**Background**

We build roll-forming lines for steel scaffold planks and sell about twelve a year. At the end of each line two people lift planks off by hand and stack them. We need a gantry loader with its run-out conveyor and stacking places to do that work. Customers compare whole lines, so this is a middle-priced machine: cost matters, but less than stoppages.

**Goals**

- Take one plank every 30 s and build stacks of six. A finished stack moves aside so that the next can start.
- Planks are galvanised sheet steel, 1 to 2 mm thick, with a punched deck. They are 210 to 320 mm wide, 50 mm deep and 2.5, 3, 3.5 or 4 m long. The longest weigh 60 kg in 2 mm sheet; shorter or thinner ones weigh less in proportion.
- Keep hold of the plank if power or air fails.
- Survive a stack that is one plank higher than counted, without damage.
- Run five years on one shift (240,000 planks a year) before guides are changed.

**Constraints**

- Planks leave the line on rollers whose tops are 783 mm above the floor.
- Space: 8.2 m along the line, 5.3 m across it, 4.0 m headroom.
- Customers unload with a small truck: no single load over 500 kg.
- Supply: 400 V three-phase, 4.5 kW; air at 6 bar.
- Indoors, with oil film, zinc dust and scale.
- The control cabinet, fence and light curtain belong to the line and are not part of this job.
- We are a steel fabrication and machine-building shop. Our mill takes nothing as long as a gantry beam, though our surface grinder does. Twelve a year pays for drilling jigs, not for dies or castings.

## Design

**What a plank asks of the machine**

The heaviest plank weighs 589 N. Against its stop, a 4 m plank has its middle 130 mm from the midpoint between my two lifting points, which are 1,860 mm apart. One point therefore carries 57%, or 336 N. I estimate 550 kg of travelling mass and 285 kg of lifted mass, plank included.

**Holding a punched deck**

Suction leaks through the punchings and fails with the air. Jaws need free room beside every plank. A plain electromagnet drops its load in a power cut. I choose two electro-permanent heads: AlNiCo cores, switched by a pulse, hold without current. Two north blades face steel walls and a centre bar, with wide gaps, so that the flux crosses the air over the punchings. My estimate, still to be tested, is 940 N per head on a 2 mm deck over 1.5 mm of air.

Each head hangs on four shoulder screws with 65 mm of float. A switch trips after 10 mm. From 0.47 m/s a stop at 3 m/s² takes 37 mm, and drive delay brings that to about 42. So 52 mm are used, and a miscounted stack meets a spring instead of a solid head.

**Two beams, two rams**

One beam with one ram would be cheaper. But if one head meets an obstacle, the lift can press with 8,660 N at 930 mm from that ram, which is 8 kN m on its guides. I use two rams, 2,270 mm apart, joined by a slotted aluminium bar of 60 x 120.

Each ram runs on its own beam, a 200 x 200 x 10 box section in S235 reaching out from a welded column. Half the travelling mass, 2,700 N at 2,240 mm from the column, would bend a free beam by F·a³/3EI = 1.1 mm. A slim post at each tip takes out most of that. Column and beam welded together would weigh about 590 kg, so they are bolted with ten M16 and two dowels. The column alone is about 340 kg.

**Picking beside the rollers**

The gussets under the beams reach 305 mm out from the columns, and the conveyor's middle is 347 mm out. The raised bar would stop 12 mm from them, which leaves no overtravel. So three air-driven pullers draw the plank sideways on to fixed skids and square it against their stops. This also frees the rollers for the next plank. The skids' level tops are 330 mm long, for the widest plank.

The conveyor has two sections of ten 76 mm rollers. Their pitch is 28 chain pitches, so plain chain loops link them. An end stop screws to one of three bearers to suit the plank's length.

**Travel drive**

A pinion of 30 teeth straight in the rack would put the 130 mm reducer's axis 1,981 mm up, inside the saddle. I raise the motor and let the pinion turn a 60-tooth wheel that runs in the rack. A cross shaft turns the same wheel on the far beam.

The force is 4.8 N m x 10 x 0.9 / 0.030 m = 1,440 N rated. The need is 550 kg x 2 m/s² = 1,100 N, plus friction. Peak torque at the reducer is 130 N m of its 150. Speed is 0.94 m/s. A stop at 3 m/s² takes 148 mm, about 158 with the drive delay, and 177 mm lie between limit switch and buffer. An unbraked overrun brings about 295 J to two buffers of 200 J each.

The ram hangs 178 mm beside its rail. Three long size 30 blocks per carriage share that moment with a tie tube between the carriages.

**Lift drive**

6.4 N m x 20 x 0.9 / 0.030 m gives 3,840 N, against 2,800 N of weight. The drive's current limit keeps to the reducer's 260 N m. The spring brake holds 12 x 20 / 0.030 = 8,000 N. Each ram has two size 25 rails and four blocks. The near pinion is driven through a jaw coupling, and the far one from there through a 40 x 5 tube. That tube's clamps are tightened last, with the rams level, which times the gears.

**Stacking and clearing**

The heads build the stack at the outer end of two fixed rests. Air cylinders then pull two slides 400 mm, and a finger on each pushes the stack inward. That leaves 55 mm between stacks of the widest planks. A hydraulic damper slows the last 20 mm of the stroke. A sensor blocks the push while the last stack still stands there.

**Making twelve a year**

Frames are sawn section and laser- or plasma-cut plate, welded. The beams are too long for the mill, so rails and racks sit on welded pads of bright flat bar. These are ground, with their datum edges, after stress relief and straightening. The carriages are screwed and dowelled together from plates, the main ones ground to 19 mm, so each plate fits the mill. Shims on top of the travel blocks set 0.1 mm of backlash at the rack's tightest place. Gears are hobbed in 16MnCr5 and case hardened. Sheet covers are laser cut and folded.

Rails, racks, servos, reducers, couplings, bearings, rollers and cylinders are bought.

**Cables and air**

Two trunks from the cabinet plug into a terminal box at the near column. Lines climb a duct, follow the beam and reach the carriage through a cable chain. A second chain serves the ram, and the magnet cable runs down inside it. Split clamps grip the lines at the chains. Floor ducts and channels cover the lines to conveyor and stations.

**Assembly and service**

1. Set and level conveyor, pullers and stations; anchor the columns and bolt on the beams.
2. Fit rails, racks and carriages, then the tie and reducers; grind the shims to suit.
3. Hang the rams on lock screws, close the carriages, level the rams and clamp the cross shafts.
4. Fit motors, bar, heads, chains and cables.

The same M16 lock screws hold the lift at three heights while a motor or coupling is off.

**Check against the brief**

- **Rate, 30 s:** met by calculation. Travel takes 2.1 s each way and the four lift moves 4.5 s, so about 9 s before switching. The rollers move a 4 m plank by its own length in 15 s. Half a second at the stop and 2.2 s for the pullers leave 12 s for the creep.
- **60 kg plank:** not met yet, and to be tested. The estimated hold is 940 N against 336 N. At a friction of 0.17 the busier head bears (940 − 336) x 0.17 / 34 kg = 3.0 m/s² sideways. Normal ramps use 2, but an emergency stop uses 3, which leaves no reserve. For a 1 mm deck I estimate 490 N against 168 N. A 210 mm plank also leaves 7 mm of each blade end bare. Lifting magnets are asked for three times their load, here 1,008 N and 504 N, so both estimates fall short. Before release the heads need more magnet and pole area, sized by pull and stopping tests on oily planks to reach those figures and to keep a reserve against sliding when the drives or the brakes alone stop the axes; this adds lifted mass and pulse current. The model still has the present heads, without that added magnet and pole area.
- **Plank sizes:** met. The narrowest needs −990 mm of travel, and the switch is at −1,023.
- **Stack of six:** met. A carried 50 mm plank clears the finished stack by 54 mm.
- **Power or air failure:** the lift brake and magnets need no supply; the hold itself falls short, as above, and is to be tested. A brake stop while lowering, up to (8,000 − 2,800) / 285 = 18 m/s² without the rotor's inertia, adds to the pull and must go into the heads' sizing.
- **Stack too high:** to be tested. Setting down uses 52 of the 65 mm, but a carried plank passes a waiting stack of seven with only 4 mm to spare, so the carry height must rise within the 15 mm left under the upper limit switch.
- **Five years:** to be tested. 240,000 cycles of 3.12 m make 750 km a year, or 3,750 km; I estimate 7,000 km for the worst travel block. The lift blocks' life must be worked out too.
- **Space:** met, 7.33 x 4.67 m of 8.2 x 5.3, and 3.6 m high of 4.0 with the lift on its upper buffers.
- **500 kg per load:** met, about 340 kg.
- **4.5 kW:** met by calculation, as travel and lift move in turn. The larger servo's 2 kW, 2 x 0.37 kW for the rollers and 0.12 kW at 24 V make 2.9 kW, or about 3.6 kW with losses. The magnets' short pulses, 170 V x 16 A = 2.7 kW, come while both axes stand still. The bigger heads' pulses are still to be worked out.
- **Air at 6 bar:** met. Each puller gives 750 N against a plank's whole 589 N, and two slides 3,360 N against 1,770 N for a stack at a friction of 0.5.
- **Roller tops:** met, 745 + 38 = 783 mm.
- **Oil, zinc dust and scale:** to be tested; the rail blocks have wipers and the conveyor's chains are covered.
- **Cost:** not costed; parts and hours must be priced before release.

Weak spots still open:

- The lower limit switch leaves 42 mm before the heads go solid on a plank on the skids, which is just the stopping distance. The heads need more float, or the drive a speed limit near the skids.
- If the far ram jams, its 190 N m coupling could see nearly the full 260. So could the travel shaft's, as the wheel doubles the reducer's 130. Both shafts need couplings for 260 N m, or lower current limits.
- The fingers push the stack but cannot hold it back. The dampers stop them from 0.3 m/s in 20 mm, which is 2.25 m/s². A friction of 0.17 slows the stack by only 1.7 m/s², so it may slide on by about 7 mm. The cylinders must be throttled to 0.25 m/s, which needs only 1.6 m/s².

design.py (build123d, millimetres) builds the pieces and their assembly, and ends with product, the parts list, where each made piece names the folder of its shop programs. Its other words: bodies: what moves as one, the first standing still; joins: how the copies of a body hold; joints: a tree, each at 0 in the pose drawn; stops: copies that meet at the end of a range; couples: gears, screws, belts and cables; followers: pushed along until they touch; springs: their two ends; cables: drawn only; order: each copy with the way it comes from, and how far; show: about six seconds of the product at work; stands: false if it is held, hung or bolted down; mounted: what a wall, door or bench holds; carries: the load of its use; yearly: how many are made in a year; spec: the ratings, loads, sizes and flows of such a product; drives: what moves each axis; tools: tool points with their payload. Part 1 of 6:

FILE: design.py
"""Twin-cantilever gantry loader of a scaffold plank line, with its conveyor, pullers and stacking stations.

x runs along the beams, y along the conveyor. The far half of the gantry mirrors the near half about MID_Y.
"""
import math
from collections import defaultdict, namedtuple
from contextlib import contextmanager

from build123d import *


# ---- Columns
MID_Y = 1450
COLUMN_W, COLUMN_D, COLUMN_TOP, PLATE_T = 350, 200, 1685, 12
BASE_L, BASE_W, BASE_T, BASE_X = 760, 480, 30, 330
ANCHOR_X, JACK_X, ANCHOR_Y = (-340, -110, 110, 340), (-270, 230), 210
DIAPHRAGM_T, DIAPHRAGM_Z = 8, (500, 900, 1320)
REAR_L, REAR_H, REAR_TOE = 335, 870, 215
WINDOW_L, WINDOW_LOW, WINDOW_TOP = 155, 205, 465
KNEE_L, KNEE_H, KNEE_TIP, KNEE_TOE, EYE_D, EYE_AT = 305, 360, 70, 65, 70, (-165, -95)
RIB_X, RIB_L, RIB_H, RIB_LAND = 140, 120, 185, 25
PAD_L, PAD_W, PAD_X, HEAD_PLATE_T, BEAM_FLANGE_T = 700, 300, 10, 20, 15
PAD_BOLTS = [(x, y) for x in (-310, -155, 0, 155, 310) for y in (-125, 125)]
PAD_DOWELS = [(-230, -125), (230, 125)]

# ---- Beams and tip posts
BEAM, BEAM_WALL, BEAM_TIP, BEAM_ROOT = 200, 10, -2802, 348
BEAM_L, BEAM_X = BEAM_ROOT - BEAM_TIP, (BEAM_ROOT + BEAM_TIP) / 2
BEAM_LOW = COLUMN_TOP + HEAD_PLATE_T + BEAM_FLANGE_T
BEAM_Z, BEAM_TOP = BEAM_LOW + BEAM / 2, BEAM_LOW + BEAM
POST_FLANGE, POST_Y, FOOT, FOOT_T = (180, 150), 10, 220, 10
LEVELLING_SCREWS = [(-55, 90), (55, -90)]  # the anchors draw each foot down on them
POST_BOLTS = [(y, z) for y in (20, 70) for z in (-50, 50)]
TIP_POST, PALE_POST, POST_SPACER_L = (60, 80, 2500), (50, 50, 1885), 90

# ---- Profile rails to ISO 12090-1
Rail = namedtuple("Rail", "w h waist pitch hole head sink top gap block_w block_l steel_l bolts bolts_along thread deep")
RAIL_30 = Rail(28, 26, 20.5, 80, 9, 14, 12, 45, 6, 60, 97.4, 70, 40, 40, 8, 10)
RAIL_25 = Rail(23, 22, 16.6, 60, 7, 11, 9, 40, 5.5, 48, 84, 58, 35, 35, 6, 8)
RAIL_30_LONG = RAIL_30._replace(block_l=120.4, steel_l=93, bolts_along=60)  # the long block on the same rail
TRAVEL, LIFT, FLOAT = (-1200, 1020), 510, 65  # as far as the buffers, and the heads' stop posts
SHIM_T = 2  # shims are ground or changed at fitting
X_RAIL_L, X_RAIL_X, X_RAIL_Y = 2800, -1290, 137  # as near the ram as the upright leaves room for the blocks and their screws
# Rails and racks lie on pads of bright flat bar, welded on to a straight edge. The weldment is stress relieved and straightened to 0.4; then
# all its seats, and the datum edges that the rails are dialled in from, are ground in one holding: the mill is too short
GROUND = 0.5  # what the wheel takes off a face
RAIL_PAD_W, SEAT_T, STATION_PAD_W, RAM_PAD_W, RAM_PAD_T = 50 - GROUND, 12 - GROUND, 40 - GROUND, 80 - 2 * GROUND, 10 - GROUND

# ---- Racks and gears, module 2, 20 degrees
MODULE, PINION_TEETH, WHEEL_TEETH, X_RACK_TEETH, Z_RACK_TEETH, BACKLASH = 2, 30, 60, 400, 200, 0.1
TOOTH_PITCH = math.pi * MODULE
RACK, RACK_HOLE_Z, RACK_HOLE_PITCH, RACK_SINK = 24, 8, 20 * TOOTH_PITCH, 7
PINION_R, WHEEL_R, RACK_LINE = MODULE * PINION_TEETH / 2, MODULE * WHEEL_TEETH / 2, RACK - MODULE
GEAR_W, HUB_D, HUB_L, HUB_FILLET, GEAR_BORE = 28, 50, 14, 1, 32
KEY_W, KEY_H, KEY_SEAT, KEYWAY_TO, KEY_CORNER = 10, 8, 11, 19.3, 0.5  # DIN 6885 key on a 32 mm shaft
SHORT_KEY, LONG_KEY = 40, 70
# A pinion on a free shaft end is drawn against a shoulder by an end washer, with an M12 screw in the shaft's centre hole (DIN 332 D)
END_WASHER_D, END_WASHER_T, END_RECESS, END_RECESS_D, SHAFT_PROUD, CENTRE_TAP = 48, 9, 4, 32.2, 3, 22
SPACER_D, SPACER_BORE, SPACER_L = 42, 32.1, 10
RACK_PAD_L, RACK_PAD_H, RACK_LEDGE_W, RACK_LEDGE_H = 2520, 70, 16, 16 - GROUND
RACK_BAR_L, RACK_BAR_W, RACK_BAR_T, RACK_SEAT_W = 1260, 25, 16 - GROUND, 25

# ---- Carriages: ground plates, screwed and dowelled into a box round the ram; welded, it would not go on the mill
RAM_X, RAM_Y, RAM_W, RAM_D, RAM_WALL, RAM_CORNER = -1400, 315, 80, 100, 6, 9
CARRIAGE_T, INNER_Y = 20 - 2 * GROUND, 190
UPRIGHT_Y = INNER_Y - CARRIAGE_T
SADDLE_L, SADDLE_W, SADDLE_X = 360, 180 - 2 * GROUND, -1215
X_BLOCKS = (-135, 0, 135)  # from the saddle's middle: three long blocks share the moment of the ram, which hangs beside their rail
SADDLE_SCREWS, SADDLE_DOWELS, CHEEK_SCREWS, CHEEK_DOWELS, SIDE_CHEEK_SCREWS = (-1366, -1334, -1228, -1066), (-1350, -1145), (-150, -50, 50, 150), (-100, 100), (-90, 0, 90)
EDGE_TAP, PIN_D, PIN_L, PIN_TIGHT, PIN_FREE = 20, 8, 24, 7.97, 8.02
PIN_SLOT_L, PIN_SLOT_W = 10, 8.05  # one dowel of a pair stands in a reamed hole, the other in a slot that points at it and takes up the scatter of their distance
SADDLE_LOW = BEAM_TOP + SEAT_T + RAIL_30.top + SHIM_T
WHEEL_X, WHEEL_Z = -1280, 2011
X_MOTOR_Z = WHEEL_Z + WHEEL_R + PINION_R
Z_MOTOR_X, Z_MOTOR_Z = RAM_X + RAM_W / 2 + RAM_PAD_T + RACK_LINE + PINION_R, 2330
X_RACK_X, X_RACK_Y, X_RACK_LOW = WHEEL_X - 10 * TOOTH_PITCH, BEAM + SEAT_T + RACK / 2, WHEEL_Z - WHEEL_R - RACK_LINE
RACK_PAD_Z = X_RACK_LOW + 18 - RACK_PAD_H / 2
Z_RACK_Y, Z_RACK_Z = 330, Z_MOTOR_Z + 35 * TOOTH_PITCH
UPRIGHT_LEFT, UPRIGHT_TOE, UPRIGHT_RIGHT = -1512, -1030, -1158
UPRIGHT_LOW, UPRIGHT_ANKLE, UPRIGHT_KNEE, UPRIGHT_TOP = 1930, 2005, 2135, 2405
CHEEK_W, CHEEK_H, CHEEK_TOP, Z_BLOCK_SPAN, Z_RAIL_SPAN, CHEEK_HEAD, CHEEK_SINK = 200 - 2 * GROUND, 340, 2338, 240, 50, 11, 8
SIDE_CHEEK_H, SIDE_CHEEK_T = 250, 20
PLATE_TAIL, PLATE_SLOPE, PLATE_WINDOW, PLATE_WINDOW_AT, SHAFT_WAY = 55, 67, (100, 230), (-1420, 2170), 36  # the bearing plate
TIE, TIE_WALL, TIE_X, TIE_Z, TIE_FLANGE, CABLE_WAY = 80, 5, -1145, 2010, (136, 96), 30
TIE_L = 2 * (MID_Y - INNER_Y - SHIM_T - PLATE_T)
TIE_BOLTS = [(x, z) for x in (-54, 54) for z in (-28, 28)]
# Two travel buffers take 400 J; 550 kg at full speed bring 245 J, and the rotor 50 more
STOP_T, STOP_W, STOP_Y, STOP_Z, STRIKER_W, STRIKER_H, STRIKER_SCREWS = 40, 65, 68, 33, 60, 52, 11
Buffer = namedtuple("Buffer", "d h stud stud_l")
X_BUFFER, Z_BUFFER, BAR_BUFFER = Buffer(63, 63, 10, 20), Buffer(50, 50, 8, 12), Buffer(50, 30, 8, 12)

# ---- Servo drives: 130 mm servo flange, 110 mm spigots
SERVO, SPIGOT, SERVO_PCD, REDUCER_PCD, SERVO_FLANGE_T, SERVO_SHAFT = 130, 110, 145, 130, 12, 22
X_REDUCER_L, Z_REDUCER_L, X_SERVO_L, Z_SERVO_L = 105, 125, 205, 205
X_RATIO, Z_RATIO, X_TORQUE, Z_TORQUE, SERVO_RPM, EFFICIENCY = 10, 20, 4.8, 6.4, 3000, 0.9
X_REDUCER_TORQUE, Z_REDUCER_TORQUE = 150, 260  # the servo drives' current limits keep to these
SOCKETS_AT, SOCKET_OUT, PLUG_L = (100, 62), 72, 50
CLAMP_D, CLAMP_SCREW_AT, SUN_D = 54, (8, 18, 19), 18

# ---- Cross shafts. Each gear sits on a short stub in two bearings. A tube floats between the near and the far stub on jaw couplings,
# whose half shells are clamped last, with the bridge square and the rams level: that times the gears
BEARING_BORE, BEARING_D, BEARING_W, BEARING_SEAT, BEARING_RELIEF = 25, 52, 15, 52.02, 44  # 6205; its outer ring floats in the seat
UNIT_BORE, UNIT_W, UNIT_EARS, UNIT_EAR_R, UNIT_FLANGE, UNIT_BOSS, UNIT_OUT, UNIT_RING, UNIT_RING_D = 30, 80, 117, 15.5, 13, 31, 40.2, 38.1, 41.5  # UCFL206
SHAFT_TUBE, SHAFT_WALL, JOURNAL, SHAFT, UNIT_JOURNAL, STUB_COLLAR = 40, 5, 25.01, 31.98, 29.99, 40
COUPLING_D, COUPLING_L, COUPLING_HUB, COUPLING_SCREWS = 65, 90, 35, (15, 75)  # jaw coupling 28
SHELL_D, SHELL_L, SHELL_HUB, SHELL_SCREWS, SHELL_SEAT, SHELL_GAP = 80, 114, 45, 29, 10, 1  # jaw coupling 38
HUB_AT, COUPLING_AT, REDUCER_KEY_AT, X_KEY_AT, Z_KEY_AT = 6, 17, 27, 25, 110  # along the shafts from the upright
Z_HUB_AT, Z_STUB_AT, UNIT_AT = Z_RACK_Y - INNER_Y - GEAR_W / 2 - HUB_L, COUPLING_AT + COUPLING_L - COUPLING_HUB, CHEEK_W - UNIT_OUT
X_SHOULDER, Z_SHOULDER = HUB_AT + HUB_L + GEAR_W, Z_HUB_AT + HUB_L + GEAR_W
X_SHELL_AT, Z_SHELL_AT = CHEEK_W + PLATE_T + 25, CHEEK_W + PLATE_T + 45
X_TUBE_L, Z_TUBE_L = (2 * (MID_Y - INNER_Y - at - SHELL_L + SHELL_HUB - SHELL_GAP) for at in (X_SHELL_AT, Z_SHELL_AT))

# ---- Rams, bar and magnet heads
BAR_W, BAR_H, BAR_L, BAR_TOP = 60, 120, 3500, 1596
SLOT, SLOT_LIP, SLOT_W, SLOT_DEEP, LOBE_D = 10, 4.5, 20, 13.5, 18  # slot 10 of aluminium profile systems
RAM_FOOT_L, RAM_FOOT_T, RAM_L, RAM_FOOT_BOLTS = 220, 12, 1580, (-95, -70, 70, 95)
RAM_Z, RAM_TOP = BAR_TOP + RAM_FOOT_T + RAM_L / 2, BAR_TOP + RAM_FOOT_T + RAM_L
Z_RAIL_L, Z_RAIL_Z, RAM_CABLE_Z = 1500, 2435, 1665
LIFT_OVER = BEAM_LOW - BAR_TOP - BAR_BUFFER.h
CHEEK_Z = CHEEK_TOP - CHEEK_H / 2
CAP_T, DOG, DOG_X = 20, (48, 100), -44
DOG_RELIEF_W, DOG_RELIEF_DEEP = 18, 3  # in the back of the dog's free end, where it passes the lift blocks
CATCH, CATCH_X, CATCH_SEAT_L, CATCH_SEAT_TOP, CATCH_SCREWS = 50, RAM_X + 8, 72, 2400, 12  # a lug behind each ram lands on a buffer on its carriage
CATCH_LUG_L = INNER_Y + CHEEK_W + PLATE_T + CATCH_SEAT_L - RAM_Y - RAM_D / 2
# A screw in each cheek, run in to a hole in the ram's pad, holds the lift at these heights while motor, reducer or coupling is off
LOCKED_AT, LOCK_L, LOCK_GAP = (0, -200, -400), 90, 6
# Where the limit switches trip; their dogs cover them until the buffers are flat. A stop from full speed takes 42 mm with the drive's delay.
LIFT_LIMITS, CARRY = (-444, 50), 35  # the lower one stops the lift before the heads go solid on a plank on the skids; planks are carried at CARRY
Z_SWITCH_Y, DISTRIBUTOR, DISTRIBUTOR_Y, RISER_WAY_Z = 258, (100, 56, 40), 500, 1375
HEAD_L, HEAD_W, HEAD_H, HEAD_Y, HEAD_WALL, YOKE_T, HANGER_T = 270, 140, 134, (330, 2190), 8, 20, 12
FLOAT_RODS = [(x, y) for x in (-105, 105) for y in (-40, 40)]
HANGER_BOLTS = [(0, -45), (0, 45)]
# The float switch trips after 10 mm, and leaves 55 for the stop; so the heads also find the top of a stack that is higher than counted.
# Each spring reaches up into a cup in its bush, which gives it the length for that float
ROD_D, ROD_L, STOP_POST_H, BUSH_D, BUSH_PRESS, BUSH_RIM, CUP_D, CUP_DEEP = 16, 120, 6, 32, 0.06, 36, 25, 34
HEAD_GAP = FLOAT + STOP_POST_H
BUSH_UP, CORE_SCREW_WAY = ROD_L - HEAD_GAP - HANGER_T, 20
BUSH_BORE = 16.5  # wide enough for the scatter of four holes, and lets the head settle on the plank
TAB_W, TAB_H, TAB_T, TAB_EYE, SWITCH_GAP, WASHER_T = 30, 24, 8, 10, 2, 1.6
LONG_TAB_EYE = BUSH_UP + 7
SPRING_D, SPRING_WIRE, SPRING_FREE, SPRING_COILS = 23, 1.8, 113, 11
SPRING_L = HEAD_GAP + CUP_DEEP
HEAD_TOP, WALL_H = BAR_TOP - BAR_H - HANGER_T - HEAD_GAP, HEAD_H - YOKE_T
POLE_X, POLE_T, CORE_D, CORE_H, COIL_D, COIL_H = 62, 12, 80, 70, 110, 68
GLAND_X, GLAND_UP, LINK_Y = 20, 35, 35  # the cable leaves along the plank, where no stack stands
# Both cores feed two north blades; the walls and a centre bar are south. Poles 18 to 26 mm apart leak little, and four pole edges share the flux in the thin deck.
BLADE_L, BLADE_T, BLADE_Y, CENTRE_POLE, POTTING_BACK = 224, 8, 32, 20, 1
BLADE_H, POLE_W, CENTRE_POLE_L = WALL_H - CORE_H - POLE_T, 2 * BLADE_Y + BLADE_T, HEAD_L - 2 * HEAD_WALL
GRIP_SWITCH_X, GRIP_SWITCH_UP, GRIP_TAB_UP = 70, 1, 20  # a switch beside the poles sees that the plank hangs there

# ---- Cable chains: start (x, z), heading, then (straight, turn, radius) in turn
Chain = namedtuple("Chain", "start heading legs height width pitch y")
CHAIN_BAR, CHAIN_SIDE, END_T, END_FOOT, END_SCREW = 4, 8, 2, 14, 8
SHELF_L, SHELF_X = 1189, (-2235, -1045)  # in two lengths to suit the brake
SHELF_W, SHELF_LOW, SHELF_SCREWS, SHELF_SCREW_UP = 178, 1740, (-480, 0, 480), 24
TRAY_L, TRAY_X, TRAY_W, TRAY_Y, TRAY_LOW = 2000, -2810, 100, -292, 100
X_CHAIN = Chain((-1555, SHELF_LOW + 22), 180, [(670, -150, 120), (818, -30, 150), (85, 0, 0)], 40, 100, 62, -111)
Z_BRACKET_W, Z_BRACKET_T, MAST_T = 112, 6, 5
Z_CHAIN = Chain((UPRIGHT_RIGHT + Z_BRACKET_T + 35 / 2, 2600), 90, [(830, 180, 100), (98, 0, 0)], 35, 55, 42, RAM_Y)
SLIDE_CHAIN = Chain((-2440, TRAY_LOW + 19.5), 180, [(1240, -135, 90), (460, -45, 90), (70, 0, 0)], 35, 55, 50, TRAY_Y)
ARM_W, ARM_X, ARM_T, ARM_DROP, ARM_REACH = 92, -1416, 8, 95, 348
GUIDE_T, GUIDE_H, GUIDE_PLAY = 6, 18, 3  # two bars on the shelf guide the travel chain's lower run
# Split clamps grip every cable and hose at both ends of each chain, and the gland in the ram's cap at the lift chain's moving end.
# Their lanes (across, up, diameter), and half the span of their screws
Grip = namedtuple("Grip", "lanes span")
X_GRIP = Grip([(y, X_CHAIN.height / 2, d) for y, d in ((-34, 12), (-22, 7), (-10, 12), (2, 7), (13, 9), (24, 5), (33, 5))], 47)
SHELF_GRIP = Grip([(-10, 10, 12), (-13, 24, 7), (3, 10, 12), (-5, 24, 7), (4, 24, 9), (13, 27, 5), (13, 17, 5), (13, 7, 5)], 20)  # the same lines and a limit switch's, stacked beside the beam
Z_GRIP, SLIDE_GRIP = Grip([(0, Z_CHAIN.height / 2, 9)], 36), Grip([(y, SLIDE_CHAIN.height / 2, d) for y, d in ((0, 6), (10, 8))], 24)
GRIP_L, GRIP_H, GRIP_OFF = 16, 34, 32  # GRIP_OFF: from the chain's end
SHELF_GRIP_X, SHELF_GRIP_Y, PLUG_GRIP_AT, CAP_GLAND_X = (-1350, -900), -32, (-1448, 50), 15
MAST_H, MAST_W, MAST_NOTCH, Z_BRACKET_H, Z_BRACKET_LOW, Z_BRACKET_BARE = 200, 78, 70, 360, 2320, 115
MAST_COVER, HAND_HOLE, MAST_COVER_SCREWS = (60, 84), 36, (-32, 32)  # the magnet cable is led into the ram through a hand hole

# ---- Ducts, switches and fittings
RISER_W, RISER_D, RISER_X, RISER_LOW, RISER_L, DUCT_T, LID_LIP = 100, 50, 515, 130, 1615, 1.5, 20
Grommet = namedtuple("Grommet", "hole bore rim flange panel")
GROMMET, DUCT_GROMMET, GUSSET_GROMMET = Grommet(16, 12, 21, 2, DUCT_T), Grommet(40, 32, 45, 2, DUCT_T), Grommet(70, 62, 78, 2, PLATE_T)
RISER_Z, RISER_SCREW_X, RISER_SCREWS, LID_SCREWS = RISER_LOW + RISER_L / 2, 545, (180, 450), (-650, 0, 650)
STAY_Z, STAY_H, STAY_L, STAY_T, STAY_SCREWS = 1312, 35, 210, 6, (30, 55)
FLOOR_DUCT_W, FLOOR_DUCT_H, FLOOR_DUCT_L, FLOOR_DUCT_X, FLOOR_DUCT_Y = 125, 100, 1230, 790, -360  # in three lengths to suit the brake
CHANNEL_W, CHANNEL_H, CHANNEL_L, CHANNEL_X, CHANNEL_Y = 85, 40, 2300, 225, -200  # it covers the trunk cable from the cabinet, which is left out with it
FLOOR_DUCT_AT, DUCT_WAY, DUCT_WAY_Z = [FLOOR_DUCT_Y + (k + 0.5) * (FLOOR_DUCT_L + 3) for k in range(3)], 452.5, 30
# Cross channels cover the lines to station A, to station B and the plank sensor, and to the far conveyor motor
CROSS_L, CROSS_X, CROSS_Y = 750, (340, -505, -1258), (FLOOR_DUCT_AT[0] - DUCT_WAY, FLOOR_DUCT_AT[2] - DUCT_WAY, 3410)
BUNDLE_Y, BUNDLE_Z, CLIP_X, CLIP_DROP = -24, 1785, (-390, -260, -145, 30, 180, 315), 30
BRACKET_L, BRACKET_X, BRACKET_TOP, BRACKET_SCREWS = 170, (-160, -2290), 1853, (-45, 45)
SWITCH_L, SWITCH_Y, BRACKET_OUT = 60, -24, 38  # the travel chain passes the outer bracket at 23 mm
# Home, slow and limit trip at 737, 772 and 842 of travel, the other limit at -1023. That leaves 177 mm to the buffers, and a stop from full speed
# at 3 m/s2 takes 150; the flag's foot covers a limit switch until the buffers are flat.
X_SWITCHES = ((-70, -35, 35), (70,))
FLAG_X, FLAG_W, FLAG_FOOT, FLAG_LOW, FLAG_T, FLAG_SCREWS = -1082, 60, 230, 1885, 5, (-15, 15)
REGULATOR_AT, JUNCTION_AT, FITTING_SCREWS = (250, 340), (70, 1568), 20
# The base connector is a terminal box between the near column's rear gussets. The riser's cables reach it through the gusset, the floor lines through
# glands in its end, and the cabinet's two trunks plug in on top: six modules for power, and six for encoders, signals and air
CONNECTOR, CONNECTOR_AT, CONNECTOR_FOOT, CONNECTOR_FOOT_T = (220, 140, 110), (490, 112), 24, 8
CONNECTOR_SCREWS = [(i * (CONNECTOR[0] + CONNECTOR_FOOT) / 2, j * y) for i, y in ((-1, 28), (1, 58)) for j in (-1, 1)]  # clear of the column's corners, and of the glands
TRUNK_AT, TRUNK_D, SOCKET, MODULES, HOOD_H, HOOD_EAR_T, HOOD_GLAND_Z = [(40, -32), (40, 32)], (18, 16), (120, 43, 20), (104, 29, 12), 70, 10, 45  # housing size 24 B
HOOD_SCREWS = [(-30, 28.5), (30, -28.5)]
BUNDLE_UP, ENTRY_T, ENTRY_D, ENTRY_SCREWS, GLAND_L = 50, 10, 50, 40, 25
CONNECTOR_GLANDS = [(-27, 30), (0, 30), (-27, 62), (0, 62), (27, 62), (27, 30)]  # two conveyor motors, two stations, two plank sensors
BASE_EARTH, DRIVE_EARTH, BAR_EARTH, HEAD_EARTH = (675, 98), (10, -50), (20, 620), (0, 50)  # on bare metal
RING_TERMINAL_BARE_HOLE = 6.4  # hole in the palm
RING_TERMINAL_BARE_B = 10  # palm width
RING_TERMINAL_BARE_T = 1.7  # palm thickness
RING_TERMINAL_BARE_L = 23  # length overall
RING_TERMINAL_BARE_TUBE = 5.5  # tube diameter
RING_TERMINAL_BARE_INNER = 3.8  # tube bore
RING_TERMINAL_BARE_BARREL = 8  # tube length for the crimp

# ---- Conveyor: two like sections
CHAIN_PITCH, CHAIN_ROLLER, SPROCKET_TEETH, SPROCKET_D, SPROCKET_T = 12.7, 8.5, 16, 70, 7.2  # ISO 606 08B
ROLLER_LINKS, DRIVE_LINKS = 28, 23  # pitches between centres
ROLLER_D, ROLLER_Z, ROLLER_PITCH, ROLLER_COUNT, FIRST_ROLLER, AXLE = 76, 745, ROLLER_LINKS * CHAIN_PITCH, 10, -3400, 20
ROLLER_Y = [FIRST_ROLLER + k * ROLLER_PITCH for k in range(ROLLER_COUNT)]
CONVEYOR_X, LANE_W, SECTIONS, CHAIN_ROWS = -347.5, 475, (0, 3780), (225, 201)
FRAME_W, FRAME_H, FRAME_WALL, FRAME_L, FRAME_Y, FRAME_TOP = 40, 100, 3, 3550, -1755, 770
FRAME_X = (CONVEYOR_X - (LANE_W + FRAME_W) / 2, CONVEYOR_X + (LANE_W + FRAME_W) / 2)
FRAME_LOW = FRAME_TOP - FRAME_H
LEG_D, LEG_Y, LEG_PITCH, LEG_FOOT = 80, -1640, 1620, (70, 160)
LEG_GUSSET, LEG_GUSSET_T, LEG_GUSSET_LAND = 110, 6, 12
DRIVE_Z, DRIVE_FOOT, DRIVE_BACK, DRIVE_PLATE_T = ROLLER_Z - DRIVE_LINKS * CHAIN_PITCH, 70, -85, 8
DRIVE_BOLTS = [(x, y) for x in (-40, 40) for y in (-70, 70)]
BRACE_TOP = DRIVE_Z - DRIVE_FOOT - SHIM_T - DRIVE_PLATE_T
# The plank is slowed to 60 mm/s a taught time after the first sensor, and creeps against the end stop; the rollers turn on for half a second after the
# stop's own sensor sees it. Both look up at SENSOR_X, which a plank of 210 covers wherever it lies on the rollers
SENSOR_ARM_L, SENSOR_X, SENSOR_Y, SENSOR_Z = 260, -384, 1900, 700
END_STOP_Y = (2300, 2760, 3130)  # its face for planks of 2.5 m, as drawn, of 3 m, and of 3.5 or 4 m
END_STOP_X, END_STOP_W, END_STOP_TOP, END_STOP_T, END_STOP_FOOT, END_STOP_SCREWS = -350, 300, 873, 6, 70, (-100, 100)
BEARER_W, BEARER_T, STOP_TAB_Z = 60, 12, 695
COVER_H, COVER_IN, COVER_OUT, COVER_SCREW, COVER_SCREWS = 27, 70, 32, 17, (-750, -250, 250, 750)
COVER_L, COVER_AT, STRIP_W, STRIP_T = 1774, 45, 20, 8
SKIRT, SKIRT_GAP, SHEET_T = 78, 4, 2  # skirt, pans, end plates and drive case shut the chains in on all sides
COVER_X = FRAME_X[1] + FRAME_W / 2 - COVER_OUT
SKIRT_X, PAN_Z = COVER_X - COVER_IN - SHEET_T, FRAME_LOW + 2 * FRAME_WALL
PAN_W, PAN_H, PAN_END_H, PAN_END_T, PAN_WAY = FRAME_X[1] - FRAME_W / 2 - SKIRT_X - SHEET_T - 0.5, ROLLER_Z - PAN_Z, 122, 5, (20, 84)
CASE_W, CASE_D, CASE_X, CASE_OFF, CASE_CAP, CASE_WAY = 134, 130, -175, 23, 25, 30
GUARD_W, GUARD_H, GUARD_Y, GUARD_Z, GUARD_OUT, GUARD_SCREW_Z = 440, 456, -365, 540, 28, 700
END_GUARD_W, END_GUARD_H, END_GUARD_SCREW_Y = 160, 108, (-45, 45)
END_GUARD_Y, END_GUARD_Z = GUARD_Y + (GUARD_W + END_GUARD_W) / 2 + 2, GUARD_Z + (GUARD_H - END_GUARD_H) / 2

PULLERS, PULL, PULLER_LEG, PULLER_LEG_X, PULLER_BRACE_Z = (-40, 910, 1980), 550, 70, (-1325, -760), 600
SHUTTLE_X, SHUTTLE_L, SHUTTLE_W, SHUTTLE_H, SHUTTLE_SCREWS = -810, 170, 90, 84, 30  # guided rodless cylinder of 40 bore
BARREL_L, BARREL_X, BARREL_W, BARREL_H, END_COVER_H, BARREL_SCREWS, BARREL_FEET = PULL + 340, SHUTTLE_X - PULL / 2, 76, 56, 72, PULL / 2 + 130, 46
BED_L, BED_W, BED_H, BED_TOP = BARREL_L, 120, 35, FRAME_TOP + 2 - SHUTTLE_H  # the bar runs 2 mm over the frame and 3 under the rollers' crowns
# An acetal pad on the conveyor frame bears each bar, so that it cannot sag on to the frame; its slopes lead the bar's tip back on
WEAR_PAD_L, WEAR_PAD_T, WEAR_PAD_H, WEAR_PAD_SLOPE, WEAR_PAD_SCREWS = 112, 12, 36, (4, 2.5), (-48, 48)
WEAR_PAD_Z = BED_TOP + SHUTTLE_H - 0.05 - WEAR_PAD_H / 2
PULL_BAR_L, PULL_BAR_W, PULL_BAR_T, PULL_BEVEL, PULL_BEVEL_ANGLE = 690, 60, 8, 5, 35  # the bevel lifts a plank's end that hangs low
HOOK_W, HOOK_H, HOOK_T, HOOK_Y, HOOK_BACK = 40, 45, 8, 8, SKIRT_X - 2
PULL_BAR_X = HOOK_BACK - PULL_BAR_L / 2
WEDGE_L, WEDGE_W, WEDGE_TIP, WEDGE_Y, WEDGE_Z = 160, 12, 0.5, -20, 794  # on the cover before each hook, and 2 mm proud of it; its tip is welded and blended
# A skid's nose lies on the conveyor frame, which is the datum for levelling its stand. Its ramp starts between the rollers, so that the plank passes from them
# to it without touching the bars; its level top is 330 long, for planks 210 to 320 wide
SKID_T, SKID_TOP, SKID_RAMP, SKID_STOP_X, SKID_STOP, SKID_NOSE_X = 8, ROLLER_Z + ROLLER_D / 2 + 5, (40, 11), -935, (40, 38), -565
SKID_POST, SKID_ARM, SKID_KNEE = 80, 40, 30

STATIONS, SLIDE, STATION_Y, STATION_D = (0, 2150), 400, -110, 120
STATION_FRONT = STATION_Y - STATION_D / 2
STATION_L, STATION_H, STATION_WALL, STATION_X, STATION_Z = 2150, 160, 8, -2630, 710
STATION_LEG_X, STATION_LEG_W, STATION_LEG_WALL, STATION_STUB_X, SILL_H, SILL_Z = -1780, 160, 6, -3360, 80, 220
SILL_L = STATION_LEG_X - STATION_LEG_W / 2 - STATION_STUB_X + SILL_H / 2
SLIDE_RAIL_L, SLIDE_RAIL_X, SLIDE_RAIL_SPAN = 2080, -2650, 80
SLIDE_UPRIGHT_X, SLIDE_UPRIGHT_W, SLIDE_UPRIGHT_H, SLIDE_UPRIGHT_Z = (-3620, -2880), 110, 660, 510
SLIDE_BACK = STATION_FRONT - SEAT_T - RAIL_30.top
SLIDE_ARM_L, SLIDE_ARM_X, SLIDE_ARM_Z, SLIDE_ARM_W, SLIDE_ARM_H = 800, -3210, 840, 80, 40
ARM_STRIP_L, ARM_STRIP_Y, DAMPER_D, DAMPER_L, DAMPER_Z = 730, SLIDE_BACK + 15, 64, 200, 835
PLUNGER_OUT, DAMPER_STROKE = 55, 25  # it meets the rest's first rib 20 mm before the end of the push, and keeps 5 in hand
DAMPER_STUD, DAMPER_PLATE_T, DAMPER_SET = 40, 20, 15  # screwed in or out by 5 mm, and locked by a nut
FINGER_X, FINGER_L, FINGER_W, FINGER_UP, FINGER_NOSE = -2520, 440, 35, 35, 45  # its nose passes over the rib, and leaves 55 mm between stacks of the widest planks
STACK_SENSOR_X, STACK_TAB_Z = -2060, 760  # no push starts while the last stack stands over this sensor
STATION_RIB_L, STATION_RIB_H, STATION_RIB_LAND = 45, 320, 12
SLIDE_TIE_L, SLIDE_TIE_X, SLIDE_TIE_Z, SLIDE_TIE_H, LUG_L = 630, -3250, 600, 50, 145
TIE_RIB_T, TIE_RIB_LOW, TIE_RIB_END, TIE_RIB_NECK = 8, 609, 25, (100, 60)
REST_L, REST_H, REST_X, REST_Y, REST_RIB_X, REST_RIB_W = 930, 100, -2035, -120, (-2140, -1750), 90
CYLINDER_X, CYLINDER_Z, CYLINDER_SQ, CYLINDER_BOLTS, CYLINDER_ROD = -2690, 555, 76, 56.5, 20  # ISO 15552, bore 63
ROD_WH, ROD_THREAD = 37, 32  # ISO 15552: the retracted rod's shoulder from the mounting face, and its M16 x 1.5
CYLINDER_L, ROD_OUT = SLIDE + 121, SLIDE + ROD_WH
# A floating joint takes up 2 mm and 5 degrees between rod and lug. The lug stands between two nuts on its stud, which set the slide's place by 4 mm each way
JOINT_D, JOINT_L, JOINT_STUD, JOINT_AT, JOINT_SET, THIN_NUT_H, WASHER_16_T = 45, 71, 50, 10, 4, 8, 3
LUG_X = CYLINDER_X - ROD_OUT - JOINT_AT - JOINT_L - JOINT_SET - THIN_NUT_H - WASHER_16_T - PLATE_T / 2
VALVE_Z, TRAY_BOX_X, SLIDE_VALVE_X = 455, -2020, -2980

# ---- Taught places: travel and lift with the heads on a plank, and their float pressed in far enough to trip its switch
PLANK_W, PLANK_H, PRESSED = 250, 50, 13
PICK, STACK = ((edge + PLANK_W / 2 - RAM_X, top + PLANK_H - PRESSED - HEAD_TOP + HEAD_H)
               for edge, top in ((SKID_STOP_X, SKID_TOP), (REST_X - REST_L / 2 + 5, STATION_Z + STATION_H / 2 + REST_H)))

EX, EY, EZ = Vector(1, 0, 0), Vector(0, 1, 0), Vector(0, 0, 1)
LOW, HIGH = (Align.CENTER, Align.CENTER, Align.MIN), (Align.CENTER, Align.CENTER, Align.MAX)
CLEAR = {5: 5.5, 6: 6.6, 8: 9, 10: 11, 12: 13, 14: 15.5, 16: 17.5, 20: 24}
COARSE = {5: 0.8, 6: 1, 8: 1.25, 10: 1.5, 12: 1.75, 16: 2, 20: 2.5}


# ---------------------------------------------------------------- Holes and sections
Bore = namedtuple("Bore", "at way d depth kind pitch")  # kind: cut (with the outline), drill, sunk (drilled, its mouth broken), ream, socket (reamed, blind), tap, blind (tapped), mill or seat
LEAD_IN = 1
EDGE_BREAK = 0.3  # on the edges that a hand meets: milled on saddles and cheeks, dressed with a flap disc on other large pieces; small ones are tumbled
HOLES = defaultdict(list)


def holes(points, way, d, depth, kind, pitch=None):
    return [Bore(Vector(p), Vector(way), d, depth, kind, pitch or (COARSE[d] if kind in ("tap", "blind") else None)) for p in points]


def through(points, thick, d, kind="cut", pitch=None):
    """Holes through a plate that lies evenly about z = 0."""
    return holes([(x, y, thick / 2) for x, y in points], -EZ, d, thick, kind, pitch)


def bore(some):
    """Cuts these holes in the part that is being built; those that fit have a lead-in."""
    for h in some:
        if h.kind in ("sunk", "ream", "socket", "seat"):
            with Locations(Plane(h.at, z_dir=h.way)):
                Cone((h.d + LEAD_IN) / 2, (h.d - LEAD_IN) / 2, LEAD_IN, align=LOW, mode=Mode.SUBTRACT)
        if h.kind == "blind":
            with Locations(Plane(h.at, z_dir=h.way)):
                Cylinder((h.d - h.pitch) / 2, h.depth + 3 * h.pitch, align=LOW, mode=Mode.SUBTRACT)
        if h.kind == "socket":  # the drill goes past the reamer
            with Locations(Plane(h.at, z_dir=h.way)):
                Cylinder(h.d / 2 - 0.15, h.depth + 0.5, align=LOW, mode=Mode.SUBTRACT)
            with Locations(Plane(h.at + h.way * (h.depth + 0.5), z_dir=h.way)):
                Cone(h.d / 2 - 0.15, 0, 0.29 * h.d, align=LOW, mode=Mode.SUBTRACT)
    for d, depth in sorted({(h.d, h.depth) for h in some}):
        with Locations(*[Plane(h.at, z_dir=h.way) for h in some if (h.d, h.depth) == (d, depth)]):
            Cylinder(d / 2, depth, align=LOW, mode=Mode.SUBTRACT)


def face_edges(part):
    """The edges round both faces of a plate, or both ends of a sawn length."""
    return part.faces().filter_by(Plane.XY).edges()


def row(length, pitch):
    count = round(length / pitch)
    return [(k - (count - 1) / 2) * pitch for k in range(count)]


def square(side, x=0, y=0):
    return [(x + i * side / 2, y + j * side / 2) for i in (-1, 1) for j in (-1, 1)]


def block_bolts(size, x=0, y=0):
    return [(x + i * size.bolts_along / 2, y + j * size.bolts / 2) for i in (-1, 1) for j in (-1, 1)]


def on_circle(pcd, x=0, y=0):
    return square(pcd / math.sqrt(2), x, y)


def box_section(w, h, wall, corner=None):
    corner = corner or 2 * wall
    with BuildSketch() as section:
        RectangleRounded(w, h, corner)
        RectangleRounded(w - 2 * wall, h - 2 * wall, corner - wall, mode=Mode.SUBTRACT)
    return section.sketch


def ring_section(outside, inside):
    with BuildSketch() as section:
        Circle(outside / 2)
        Circle(inside / 2, mode=Mode.SUBTRACT)
    return section.sketch


def beside(line, by):
    """The points of a square-cornered line, moved to its left."""
    points = [Vector(p) for p in line]
    lefts = [EZ.cross((b - a).normalized()) for a, b in zip(points, points[1:])]
    return [p + way * by for p, way in zip(points, [lefts[0], *(a + b for a, b in zip(lefts, lefts[1:])), lefts[-1]])]


Fold = namedtuple("Fold", "line thick")  # the right-hand face of a sheet, corner to corner
FOLDS = {}


def bend_radius(thick):
    return thick if thick <= 6 else 1.5 * thick


def folded_section(piece):
    line, thick = FOLDS[piece]
    right, left = beside(line, 0), beside(line, thick)
    with BuildSketch() as section:
        Polygon(*right, *left[::-1], align=None)
        for k in range(1, len(line) - 1):
            turns_left = (right[k] - right[k - 1]).cross(right[k + 1] - right[k]).Z > 0
            fillet(section.vertices().sort_by_distance(left[k] if turns_left else right[k])[0], bend_radius(thick))
            fillet(section.vertices().sort_by_distance(right[k] if turns_left else left[k])[0], bend_radius(thick) + thick)
    return section.sketch


def cut_edges(part, piece):
    """The cut edges on both faces of a folded sheet: its sharp edges, but for those across its thickness."""
    normals = defaultdict(list)
    for face in part.faces():
        for edge in face.edges():
            normals[edge].append(face.normal_at(edge @ 0.5))
    return [edge for edge, both in normals.items() if both[0].get_angle(both[-1]) > 1 and edge.length > 1.1 * FOLDS[piece].thick]


def channel(w, h, thick, other_h=None):
    return Fold([(-w / 2, h), (-w / 2, 0), (w / 2, 0), (w / 2, other_h or h)], thick)


def chain_length(chain):
    return sum(straight + math.radians(abs(turn)) * radius for straight, turn, radius in chain.legs)


def chain_at(chain, s):
    """Point and heading on a cable chain's centre line, s from its fixed end, which is the origin."""
    point, way = Vector(), EX.rotate(Axis.Z, chain.heading)
    for straight, turn, radius in chain.legs:
        point, s = point + way * min(s, straight), max(s - straight, 0)
        if turn:
            angle = math.copysign(min(math.degrees(s / radius), abs(turn)), turn)
            spoke = EZ.cross(way) * math.copysign(radius, turn)
            point, way = point + spoke - spoke.rotate(Axis.Z, angle), way.rotate(Axis.Z, angle)
            s = max(s - math.radians(abs(turn)) * radius, 0)
    return point, way


END_HOLES = holes([(0, END_SCREW, END_T)], -EZ, CLEAR[5], END_T, "drill")


def chain_ends(chain, end):
    """Where the two brackets of the first (0) or last (1) link stand: x, z and across."""
    point, way = chain_at(chain, chain_length(chain) - chain.pitch / 2 if end else chain.pitch / 2)
    up = EZ.cross(way) * (1 if end else -1)
    return [Plane(point - up * chain.height / 2 + EZ * side * (chain.width / 2 + 0.1), x_dir=(EZ * side).cross(up), z_dir=up).location for side in (-1, 1)]


def chain_taps(chain, end):
    return [(place * Pos(0, END_SCREW)).position + Vector(chain.start) for place in chain_ends(chain, end)]


X_CHAIN_END, Z_CHAIN_END, SLIDE_CHAIN_END = (chain_at(c, chain_length(c))[0] + Vector(c.start) for c in (X_CHAIN, Z_CHAIN, SLIDE_CHAIN))
ARM_TOP = X_CHAIN_END.Y - X_CHAIN.height / 2


def grip_holes(grip):
    return holes([(0, s * grip.span, GRIP_H) for s in (-1, 1)], -EZ, CLEAR[5], GRIP_H, "drill")


def rack_holes(teeth):
    return holes([(x, RACK / 2 - RACK_SINK, RACK_HOLE_Z) for x in row(teeth * TOOTH_PITCH, RACK_HOLE_PITCH)], -EY, 7, RACK - RACK_SINK, "drill")


def gear_section(teeth):
    """Involute teeth, the first on +x."""
    pitch_r = MODULE * teeth / 2
    base_r, root_r, tip_r = pitch_r * math.cos(math.radians(20)), pitch_r - 1.25 * MODULE, pitch_r + MODULE

    def involute(r):
        angle = math.acos(min(base_r / r, 1))
        return math.tan(angle) - angle

    def flank(r, side, k):
        half = (TOOTH_PITCH / 2 - BACKLASH) / (2 * pitch_r) + involute(pitch_r) - involute(r)
        return Vector(r, 0).rotate(Axis.Z, 360 * k / teeth + side * math.degrees(half))

    radii = [root_r + (tip_r - root_r) * i / 4 for i in range(5)]
    with BuildSketch() as section:
        with BuildLine():
            for k in range(teeth):
                Spline(*[flank(r, -1, k) for r in radii])
                RadiusArc(flank(tip_r, -1, k), flank(tip_r, 1, k), -tip_r)
                Spline(*[flank(r, 1, k) for r in radii[::-1]])
                RadiusArc(flank(root_r, 1, k), flank(root_r, -1, k + 1), -root_r)
        make_face()
    return section.sketch


def keyed_bore():
    with BuildSketch() as section:
        Circle(GEAR_BORE / 2)
        RectangleRounded(KEYWAY_TO, KEY_W, KEY_CORNER, align=(Align.MIN, Align.CENTER))
    return section.sketch


def key_seat(at, length):
    with BuildSketch(Plane((KEY_SEAT, 0, at), x_dir=EZ, z_dir=EX)) as section:
        SlotOverall(length, KEY_W)
    return section.sketch


# ---------------------------------------------------------------- Columns
COLUMN_L = COLUMN_TOP - BASE_T
COLUMN_Z = BASE_T + COLUMN_L / 2
ANCHOR_HOLES = through([(x, y) for x in ANCHOR_X for y in (-ANCHOR_Y, ANCHOR_Y)], BASE_T, CLEAR[20], "sunk")
JACK_HOLES = through([(x, y) for x in JACK_X for y in (-ANCHOR_Y, ANCHOR_Y)], BASE_T, 20, "tap")
HOLES["Base plate"] = ANCHOR_HOLES + JACK_HOLES
HOLES["Service base plate"] = HOLES["Base plate"] + through([(CONNECTOR_AT[0] - BASE_X + x, CONNECTOR_AT[1] - COLUMN_D / 2 + y) for x, y in CONNECTOR_SCREWS], BASE_T, 8, "tap")
HOLES["Service base plate"] += holes([(BASE_EARTH[0] - BASE_X, BASE_EARTH[1] - COLUMN_D / 2, BASE_T / 2)], -EZ, 6, 12, "blind")
HOLES["Service side"] = through([(REGULATOR_AT[0] - COLUMN_W / 2 + s * FITTING_SCREWS, REGULATOR_AT[1] + 35 - COLUMN_Z) for s in (-1, 1)], PLATE_T, 6, "tap")
HOLES["Service wall"] = through([(y - COLUMN_D / 2, STAY_Z - COLUMN_Z) for y in STAY_SCREWS] + [(JUNCTION_AT[0] - COLUMN_D / 2, JUNCTION_AT[1] + s * FITTING_SCREWS - COLUMN_Z) for s in (-1, 1)], PLATE_T, 6, "tap")
HOLES["Service gusset"] = through([(RISER_SCREW_X - COLUMN_W, z - BASE_T) for z in RISER_SCREWS], PLATE_T, 6, "tap")
HOLES["Service gusset"] += through([(RISER_X - COLUMN_W, BUNDLE_UP)], PLATE_T, GUSSET_GROMMET.hole)
HOLES["Diaphragm"] = through([(0, 0)], DIAPHRAGM_T, 60)
HOLES["Head plate"] = through(PAD_BOLTS, HEAD_PLATE_T, 16, "tap") + through(PAD_DOWELS, HEAD_PLATE_T, 11.97, "ream") + through([(COLUMN_W / 2 - PAD_X, 0)], HEAD_PLATE_T, 10, "drill")
PAD_HOLES = through(PAD_BOLTS, BEAM_FLANGE_T, CLEAR[16], "drill")
HOLES["Beam flange"] = PAD_HOLES + through(PAD_DOWELS, BEAM_FLANGE_T, 12.02, "ream")
REAR_OUTLINE = [(0, 0), (REAR_L, 0), (REAR_L, REAR_TOE), (0, REAR_H), (0, WINDOW_TOP), (WINDOW_L, WINDOW_LOW), (0, WINDOW_LOW)]


def make_base_plate():
    with BuildPart() as part:
        with BuildSketch():
            RectangleRounded(BASE_L, BASE_W, 15)
        extrude(amount=BASE_T / 2, both=True)
        chamfer(face_edges(part), EDGE_BREAK)
        bore(HOLES["Base plate"])
    return part.part


def make_service_base_plate():
    with BuildPart() as part:
        with BuildSketch():
            RectangleRounded(BASE_L, BASE_W, 15)
        extrude(amount=BASE_T / 2, both=True)
        chamfer(face_edges(part), EDGE_BREAK)
        bore(HOLES["Service base plate"])
    return part.part


def make_column_side():
    with BuildPart() as part:
        with BuildSketch():
            Rectangle(COLUMN_W, COLUMN_L)
        extrude(amount=PLATE_T / 2, both=True)
        chamfer(face_edges(part), EDGE_BREAK)
    return part.part


def make_service_side():
    with BuildPart() as part:
        with BuildSketch():
            Rectangle(COLUMN_W, COLUMN_L)
        extrude(amount=PLATE_T / 2, both=True)
        chamfer(face_edges(part), EDGE_BREAK)
        bore(HOLES["Service side"])
    return part.part


def make_column_wall():
    with BuildPart() as part:
        with BuildSketch():
            Rectangle(COLUMN_D - 2 * PLATE_T, COLUMN_L)
        extrude(amount=PLATE_T / 2, both=True)
    return part.part


def make_service_wall():
    with BuildPart() as part:
        with BuildSketch():
            Rectangle(COLUMN_D - 2 * PLATE_T, COLUMN_L)
        extrude(amount=PLATE_T / 2, both=True)
        bore(HOLES["Service wall"])
    return part.part

def make_diaphragm():
    with BuildPart() as part:
        with BuildSketch():
            Rectangle(COLUMN_W - 2 * PLATE_T, COLUMN_D - 2 * PLATE_T)
        extrude(amount=DIAPHRAGM_T / 2, both=True)
        bore(HOLES["Diaphragm"])
    return part.part


def make_rear_gusset():
    with BuildPart() as part:
        with BuildSketch():
            Polygon(*REAR_OUTLINE, align=None)
        extrude(amount=PLATE_T / 2, both=True)
        chamfer(face_edges(part), EDGE_BREAK)
    return part.part


def make_service_gusset():
    with BuildPart() as part:
        with BuildSketch():
            Polygon(*REAR_OUTLINE, align=None)
        extrude(amount=PLATE_T / 2, both=True)
        chamfer(face_edges(part), EDGE_BREAK)
        bore(HOLES["Service gusset"])
    return part.part


def make_head_gusset():
    with BuildPart() as part:
        with BuildSketch():
            Polygon((0, 0), (-KNEE_L, 0), (-KNEE_L, -KNEE_TIP), (-KNEE_TOE, -KNEE_H), (0, -KNEE_H), align=None)
            with Locations(EYE_AT):
                Circle(EYE_D / 2, mode=Mode.SUBTRACT)
        extrude(amount=PLATE_T / 2, both=True)
        chamfer(face_edges(part), EDGE_BREAK)
    return part.part


def make_foot_rib():
    with BuildPart() as part:
        with BuildSketch():
            Polygon((0, 0), (RIB_L, 0), (RIB_L, RIB_LAND), (RIB_LAND, RIB_H), (0, RIB_H), align=None)
        extrude(amount=PLATE_T / 2, both=True)
    return part.part


def make_head_plate():
    with BuildPart() as part:
        with BuildSketch():
            RectangleRounded(PAD_L, PAD_W, 10)
        extrude(amount=HEAD_PLATE_T / 2, both=True)
        chamfer(face_edges(part), EDGE_BREAK)
        bore(HOLES["Head plate"])
    return part.part


# ---------------------------------------------------------------- Beams and posts
BRACKET_SCREW_Z = BRACKET_TOP - 25
FRONT_SCREWS = [(x + dx, SHELF_LOW + SHELF_SCREW_UP) for x in SHELF_X for dx in SHELF_SCREWS] + [(x, BUNDLE_Z - CLIP_DROP) for x in CLIP_X] + [(x + dx, BRACKET_SCREW_Z) for x in BRACKET_X for dx in BRACKET_SCREWS]
HOLES["Near beam"] = holes([(-BEAM / 2, z - BEAM_Z, x - BEAM_X) for x, z in FRONT_SCREWS], EX, 6, BEAM_WALL, "tap")
HOLES["Root cap"] = through([(0, -60)], PLATE_T, 12)  # vent
HOLES["Tip cap"] = through(POST_BOLTS, PLATE_T, 10, "tap")
HOLES["Post flange"] = through(POST_BOLTS, PLATE_T, CLEAR[10])
LEVELLING_HOLES = through(LEVELLING_SCREWS, FOOT_T, 12, "tap")
HOLES["Foot plate"] = through(square(FOOT - 40), FOOT_T, CLEAR[12]) + LEVELLING_HOLES
HOLES["Rail pad"] = holes([(0, SEAT_T / 2, z) for z in row(X_RAIL_L, RAIL_30.pitch)], -EY, 8, SEAT_T, "tap")
HOLES["Rack pad"] = holes([(SEAT_T / 2, X_RACK_LOW + RACK_HOLE_Z - RACK_PAD_Z, h.at.X) for h in rack_holes(X_RACK_TEETH)], -EX, 6, SEAT_T, "tap")
HOLES["Stop block"] = holes([(0, STOP_Z - STOP_W / 2, STOP_T / 2)], -EZ, X_BUFFER.stud, STOP_T, "tap")
HOLES["Striker"] = holes([(0, s * STRIKER_SCREWS, STRIKER_H / 2) for s in (-1, 1)], -EZ, 10, EDGE_TAP, "blind")


def make_near_beam():
    with BuildPart() as part:
        extrude(box_section(BEAM, BEAM, BEAM_WALL), amount=BEAM_L / 2, both=True)
        bore(HOLES["Near beam"])
    return part.part


def make_far_beam():
    with BuildPart() as part:
        extrude(box_section(BEAM, BEAM, BEAM_WALL), amount=BEAM_L / 2, both=True)
    return part.part


def make_beam_flange():
    with BuildPart() as part:
        with BuildSketch():
            RectangleRounded(PAD_L, PAD_W, 10)
        extrude(amount=BEAM_FLANGE_T / 2, both=True)
        chamfer(face_edges(part), EDGE_BREAK)
        bore(HOLES["Beam flange"])
    return part.part


def make_root_cap():
    with BuildPart() as part:
        with BuildSketch():
            RectangleRounded(BEAM, BEAM, 2 * BEAM_WALL)
        extrude(amount=PLATE_T / 2, both=True)
        bore(HOLES["Root cap"])
    return part.part


def make_tip_cap():
    with BuildPart() as part:
        with BuildSketch():
            RectangleRounded(BEAM, BEAM, 2 * BEAM_WALL)
        extrude(amount=PLATE_T / 2, both=True)
        bore(HOLES["Tip cap"])
    return part.part


def make_rail_pad():
    with BuildPart() as part:
        with BuildSketch():
            Rectangle(RAIL_PAD_W, SEAT_T)
        extrude(amount=X_RAIL_L / 2, both=True)
        bore(HOLES["Rail pad"])
    return part.part


def make_rack_pad():
    with BuildPart() as part:
        with BuildSketch():
            Rectangle(SEAT_T, RACK_PAD_H)
        extrude(amount=RACK_PAD_L / 2, both=True)
        bore(HOLES["Rack pad"])
    return part.part


def make_rack_ledge():  # sets the rack's height from the rail's seat
    with BuildPart() as part:
        with BuildSketch():
            Rectangle(RACK_LEDGE_W, RACK_LEDGE_H)
        extrude(amount=RACK_PAD_L / 2, both=True)
    return part.part


def make_stop_block():
    with BuildPart() as part:
        with BuildSketch():
            Rectangle(STOP_W, STOP_W)
        extrude(amount=STOP_T / 2, both=True)
        bore(HOLES["Stop block"])
    return part.part


def make_striker():
    with BuildPart() as part:
        with BuildSketch():
            Rectangle(STOP_T, STRIKER_W)
        extrude(amount=STRIKER_H / 2, both=True)
        bore(HOLES["Striker"])
    return part.part


def make_tip_post():
    with BuildPart() as part:
        extrude(box_section(*TIP_POST[:2], 4), amount=TIP_POST[2] / 2, both=True)
        chamfer(face_edges(part), EDGE_BREAK)
    return part.part


def make_pale_post():
    with BuildPart() as part:
        extrude(box_section(*PALE_POST[:2], 3), amount=PALE_POST[2] / 2, both=True)
        chamfer(face_edges(part), EDGE_BREAK)
    return part.part


def make_post_spacer():
    with BuildPart() as part:
        extrude(box_section(*PALE_POST[:2], 3), amount=POST_SPACER_L / 2, both=True)
    return part.part


def make_post_flange():
    with BuildPart() as part:
        with BuildSketch():
            RectangleRounded(*POST_FLANGE, 10)
        extrude(amount=PLATE_T / 2, both=True)
        bore(HOLES["Post flange"])
    return part.part


def make_foot_plate():
    with BuildPart() as part:
        with BuildSketch():
            RectangleRounded(FOOT, FOOT, 10)
        extrude(amount=FOOT_T / 2, both=True)
        bore(HOLES["Foot plate"])
    return part.part


# ---------------------------------------------------------------- Carriages
def on_upright(points):
    """An upright's origin is on the travel shaft's axis."""
    return [(x - WHEEL_X, z - WHEEL_Z) for x, z in points]


MOTOR_AXES = on_upright([(WHEEL_X, X_MOTOR_Z), (Z_MOTOR_X, Z_MOTOR_Z)])
UPRIGHT_OUTLINE = on_upright([(UPRIGHT_LEFT, UPRIGHT_LOW), (UPRIGHT_TOE, UPRIGHT_LOW), (UPRIGHT_TOE, UPRIGHT_ANKLE), (UPRIGHT_RIGHT, UPRIGHT_KNEE),
                              (UPRIGHT_RIGHT, UPRIGHT_TOP - 20), (UPRIGHT_RIGHT - 20, UPRIGHT_TOP), (UPRIGHT_LEFT, UPRIGHT_TOP)])
ARM_SCREWS = [(ARM_X + dx, ARM_TOP - ARM_DROP + 25) for dx in (-20, 20)]
REDUCER_HOLES = through([p for axis in MOTOR_AXES for p in on_circle(REDUCER_PCD, *axis)], CARRIAGE_T, CLEAR[8], "drill")
TIE_TAPS = through(on_upright([(TIE_X + x, TIE_Z + z) for x, z in TIE_BOLTS]), CARRIAGE_T, 10, "tap")
TIE_WAY = through(on_upright([(TIE_X, TIE_Z + 12)]), CARRIAGE_T, 16, "drill")
SEATS = {"Motor upright": holes([(0, 0, -CARRIAGE_T / 2)], EZ, BEARING_SEAT, BEARING_W + 1, "seat"), "Idler upright": holes([(0, 0, CARRIAGE_T / 2)], -EZ, BEARING_SEAT, BEARING_W + 1, "seat")}
RELIEFS = {piece: [h._replace(at=-h.at, way=-h.way, d=BEARING_RELIEF, depth=CARRIAGE_T) for h in seats] for piece, seats in SEATS.items()}
SPIGOT_SEATS = through(MOTOR_AXES, CARRIAGE_T, SPIGOT, "seat")
SADDLE_Y, SADDLE_Z, STRIKER_X = UPRIGHT_Y - SADDLE_W / 2, SADDLE_LOW + CARRIAGE_T / 2, (SADDLE_L - STOP_T) / 2
CHEEK_X, CHEEK_Y = RAM_X - RAM_W / 2 - RAM_PAD_T - RAIL_25.top - SHIM_T - CARRIAGE_T / 2, INNER_Y + CHEEK_W / 2
SIDE_CHEEK_X, SIDE_CHEEK_Z = UPRIGHT_RIGHT - SIDE_CHEEK_T / 2, UPRIGHT_KNEE + SIDE_CHEEK_H / 2
BOX_SCREWS = on_upright([(CHEEK_X, CHEEK_Z + z) for z in CHEEK_SCREWS] + [(SIDE_CHEEK_X, SIDE_CHEEK_Z + z) for z in SIDE_CHEEK_SCREWS])
CHEEK_SLOT_AT, CHEEK_PIN_AT = on_upright([(CHEEK_X, CHEEK_Z + z) for z in CHEEK_DOWELS])
SADDLE_PIN_AT, SADDLE_SLOT_AT = on_upright([(x, SADDLE_Z) for x in SADDLE_DOWELS])
PLATE_SLOTS = [Location(CHEEK_SLOT_AT, 90)]
UPRIGHT_SLOTS = PLATE_SLOTS + [Location(SADDLE_SLOT_AT)]
UPRIGHT_SADDLE_HOLES = through(on_upright([(x, SADDLE_Z) for x in SADDLE_SCREWS]), CARRIAGE_T, CLEAR[10], "drill")
UPRIGHT_BOX_HOLES = through(BOX_SCREWS, CARRIAGE_T, CLEAR[10], "drill")
CATCH_HOLES = {thick: through(on_upright([(CATCH_X + s * CATCH_SCREWS, CATCH_SEAT_TOP - CATCH / 2) for s in (-1, 1)]), thick, CLEAR[10], "drill") for thick in (CARRIAGE_T, PLATE_T)}
UPRIGHT_HOLES = TIE_TAPS + TIE_WAY + UPRIGHT_SADDLE_HOLES + UPRIGHT_BOX_HOLES + through([CHEEK_PIN_AT, SADDLE_PIN_AT], CARRIAGE_T, PIN_FREE, "ream")
HOLES["Motor upright"] = SEATS["Motor upright"] + RELIEFS["Motor upright"] + SPIGOT_SEATS + REDUCER_HOLES + UPRIGHT_HOLES + through(on_upright(ARM_SCREWS), CARRIAGE_T, 8, "tap")
HOLES["Idler upright"] = SEATS["Idler upright"] + RELIEFS["Idler upright"] + UPRIGHT_HOLES + CATCH_HOLES[CARRIAGE_T]
PLATE_OUTLINE = on_upright([(UPRIGHT_LEFT, CHEEK_TOP - CHEEK_H), (WHEEL_X - PLATE_TAIL - PLATE_SLOPE, CHEEK_TOP - CHEEK_H), (WHEEL_X - PLATE_TAIL, UPRIGHT_LOW), (WHEEL_X + PLATE_TAIL, UPRIGHT_LOW),
                            (WHEEL_X + PLATE_TAIL, UPRIGHT_KNEE - PLATE_SLOPE), (UPRIGHT_RIGHT, UPRIGHT_KNEE), (UPRIGHT_RIGHT, UPRIGHT_TOP - 20), (UPRIGHT_RIGHT - 20, UPRIGHT_TOP),
                            (CATCH_X - CATCH / 2 - 5, UPRIGHT_TOP), (UPRIGHT_LEFT, CHEEK_TOP)])
PLATE_HOLES = through(BOX_SCREWS, PLATE_T, CLEAR[10], "drill")
X_UNIT_HOLES, Z_UNIT_HOLES = (through([(x, y + s * UNIT_EARS / 2) for s in (-1, 1)], PLATE_T, CLEAR[14], "drill") for x, y in ((0, 0), MOTOR_AXES[1]))
HOLES["Bearing plate"] = PLATE_HOLES + CATCH_HOLES[PLATE_T] + X_UNIT_HOLES + Z_UNIT_HOLES + through([(0, 0), MOTOR_AXES[1]], PLATE_T, SHAFT_WAY) + through([CHEEK_PIN_AT], PLATE_T, PIN_FREE, "ream")
SADDLE_HOLES = through([p for x in X_BLOCKS for p in block_bolts(RAIL_30_LONG, x, X_RAIL_Y - SADDLE_Y)], CARRIAGE_T, CLEAR[8], "drill")
STRIKER_HOLES = through([(i * STRIKER_X, STOP_Y - SADDLE_Y + j * STRIKER_SCREWS) for i in (-1, 1) for j in (-1, 1)], CARRIAGE_T, CLEAR[10], "drill")
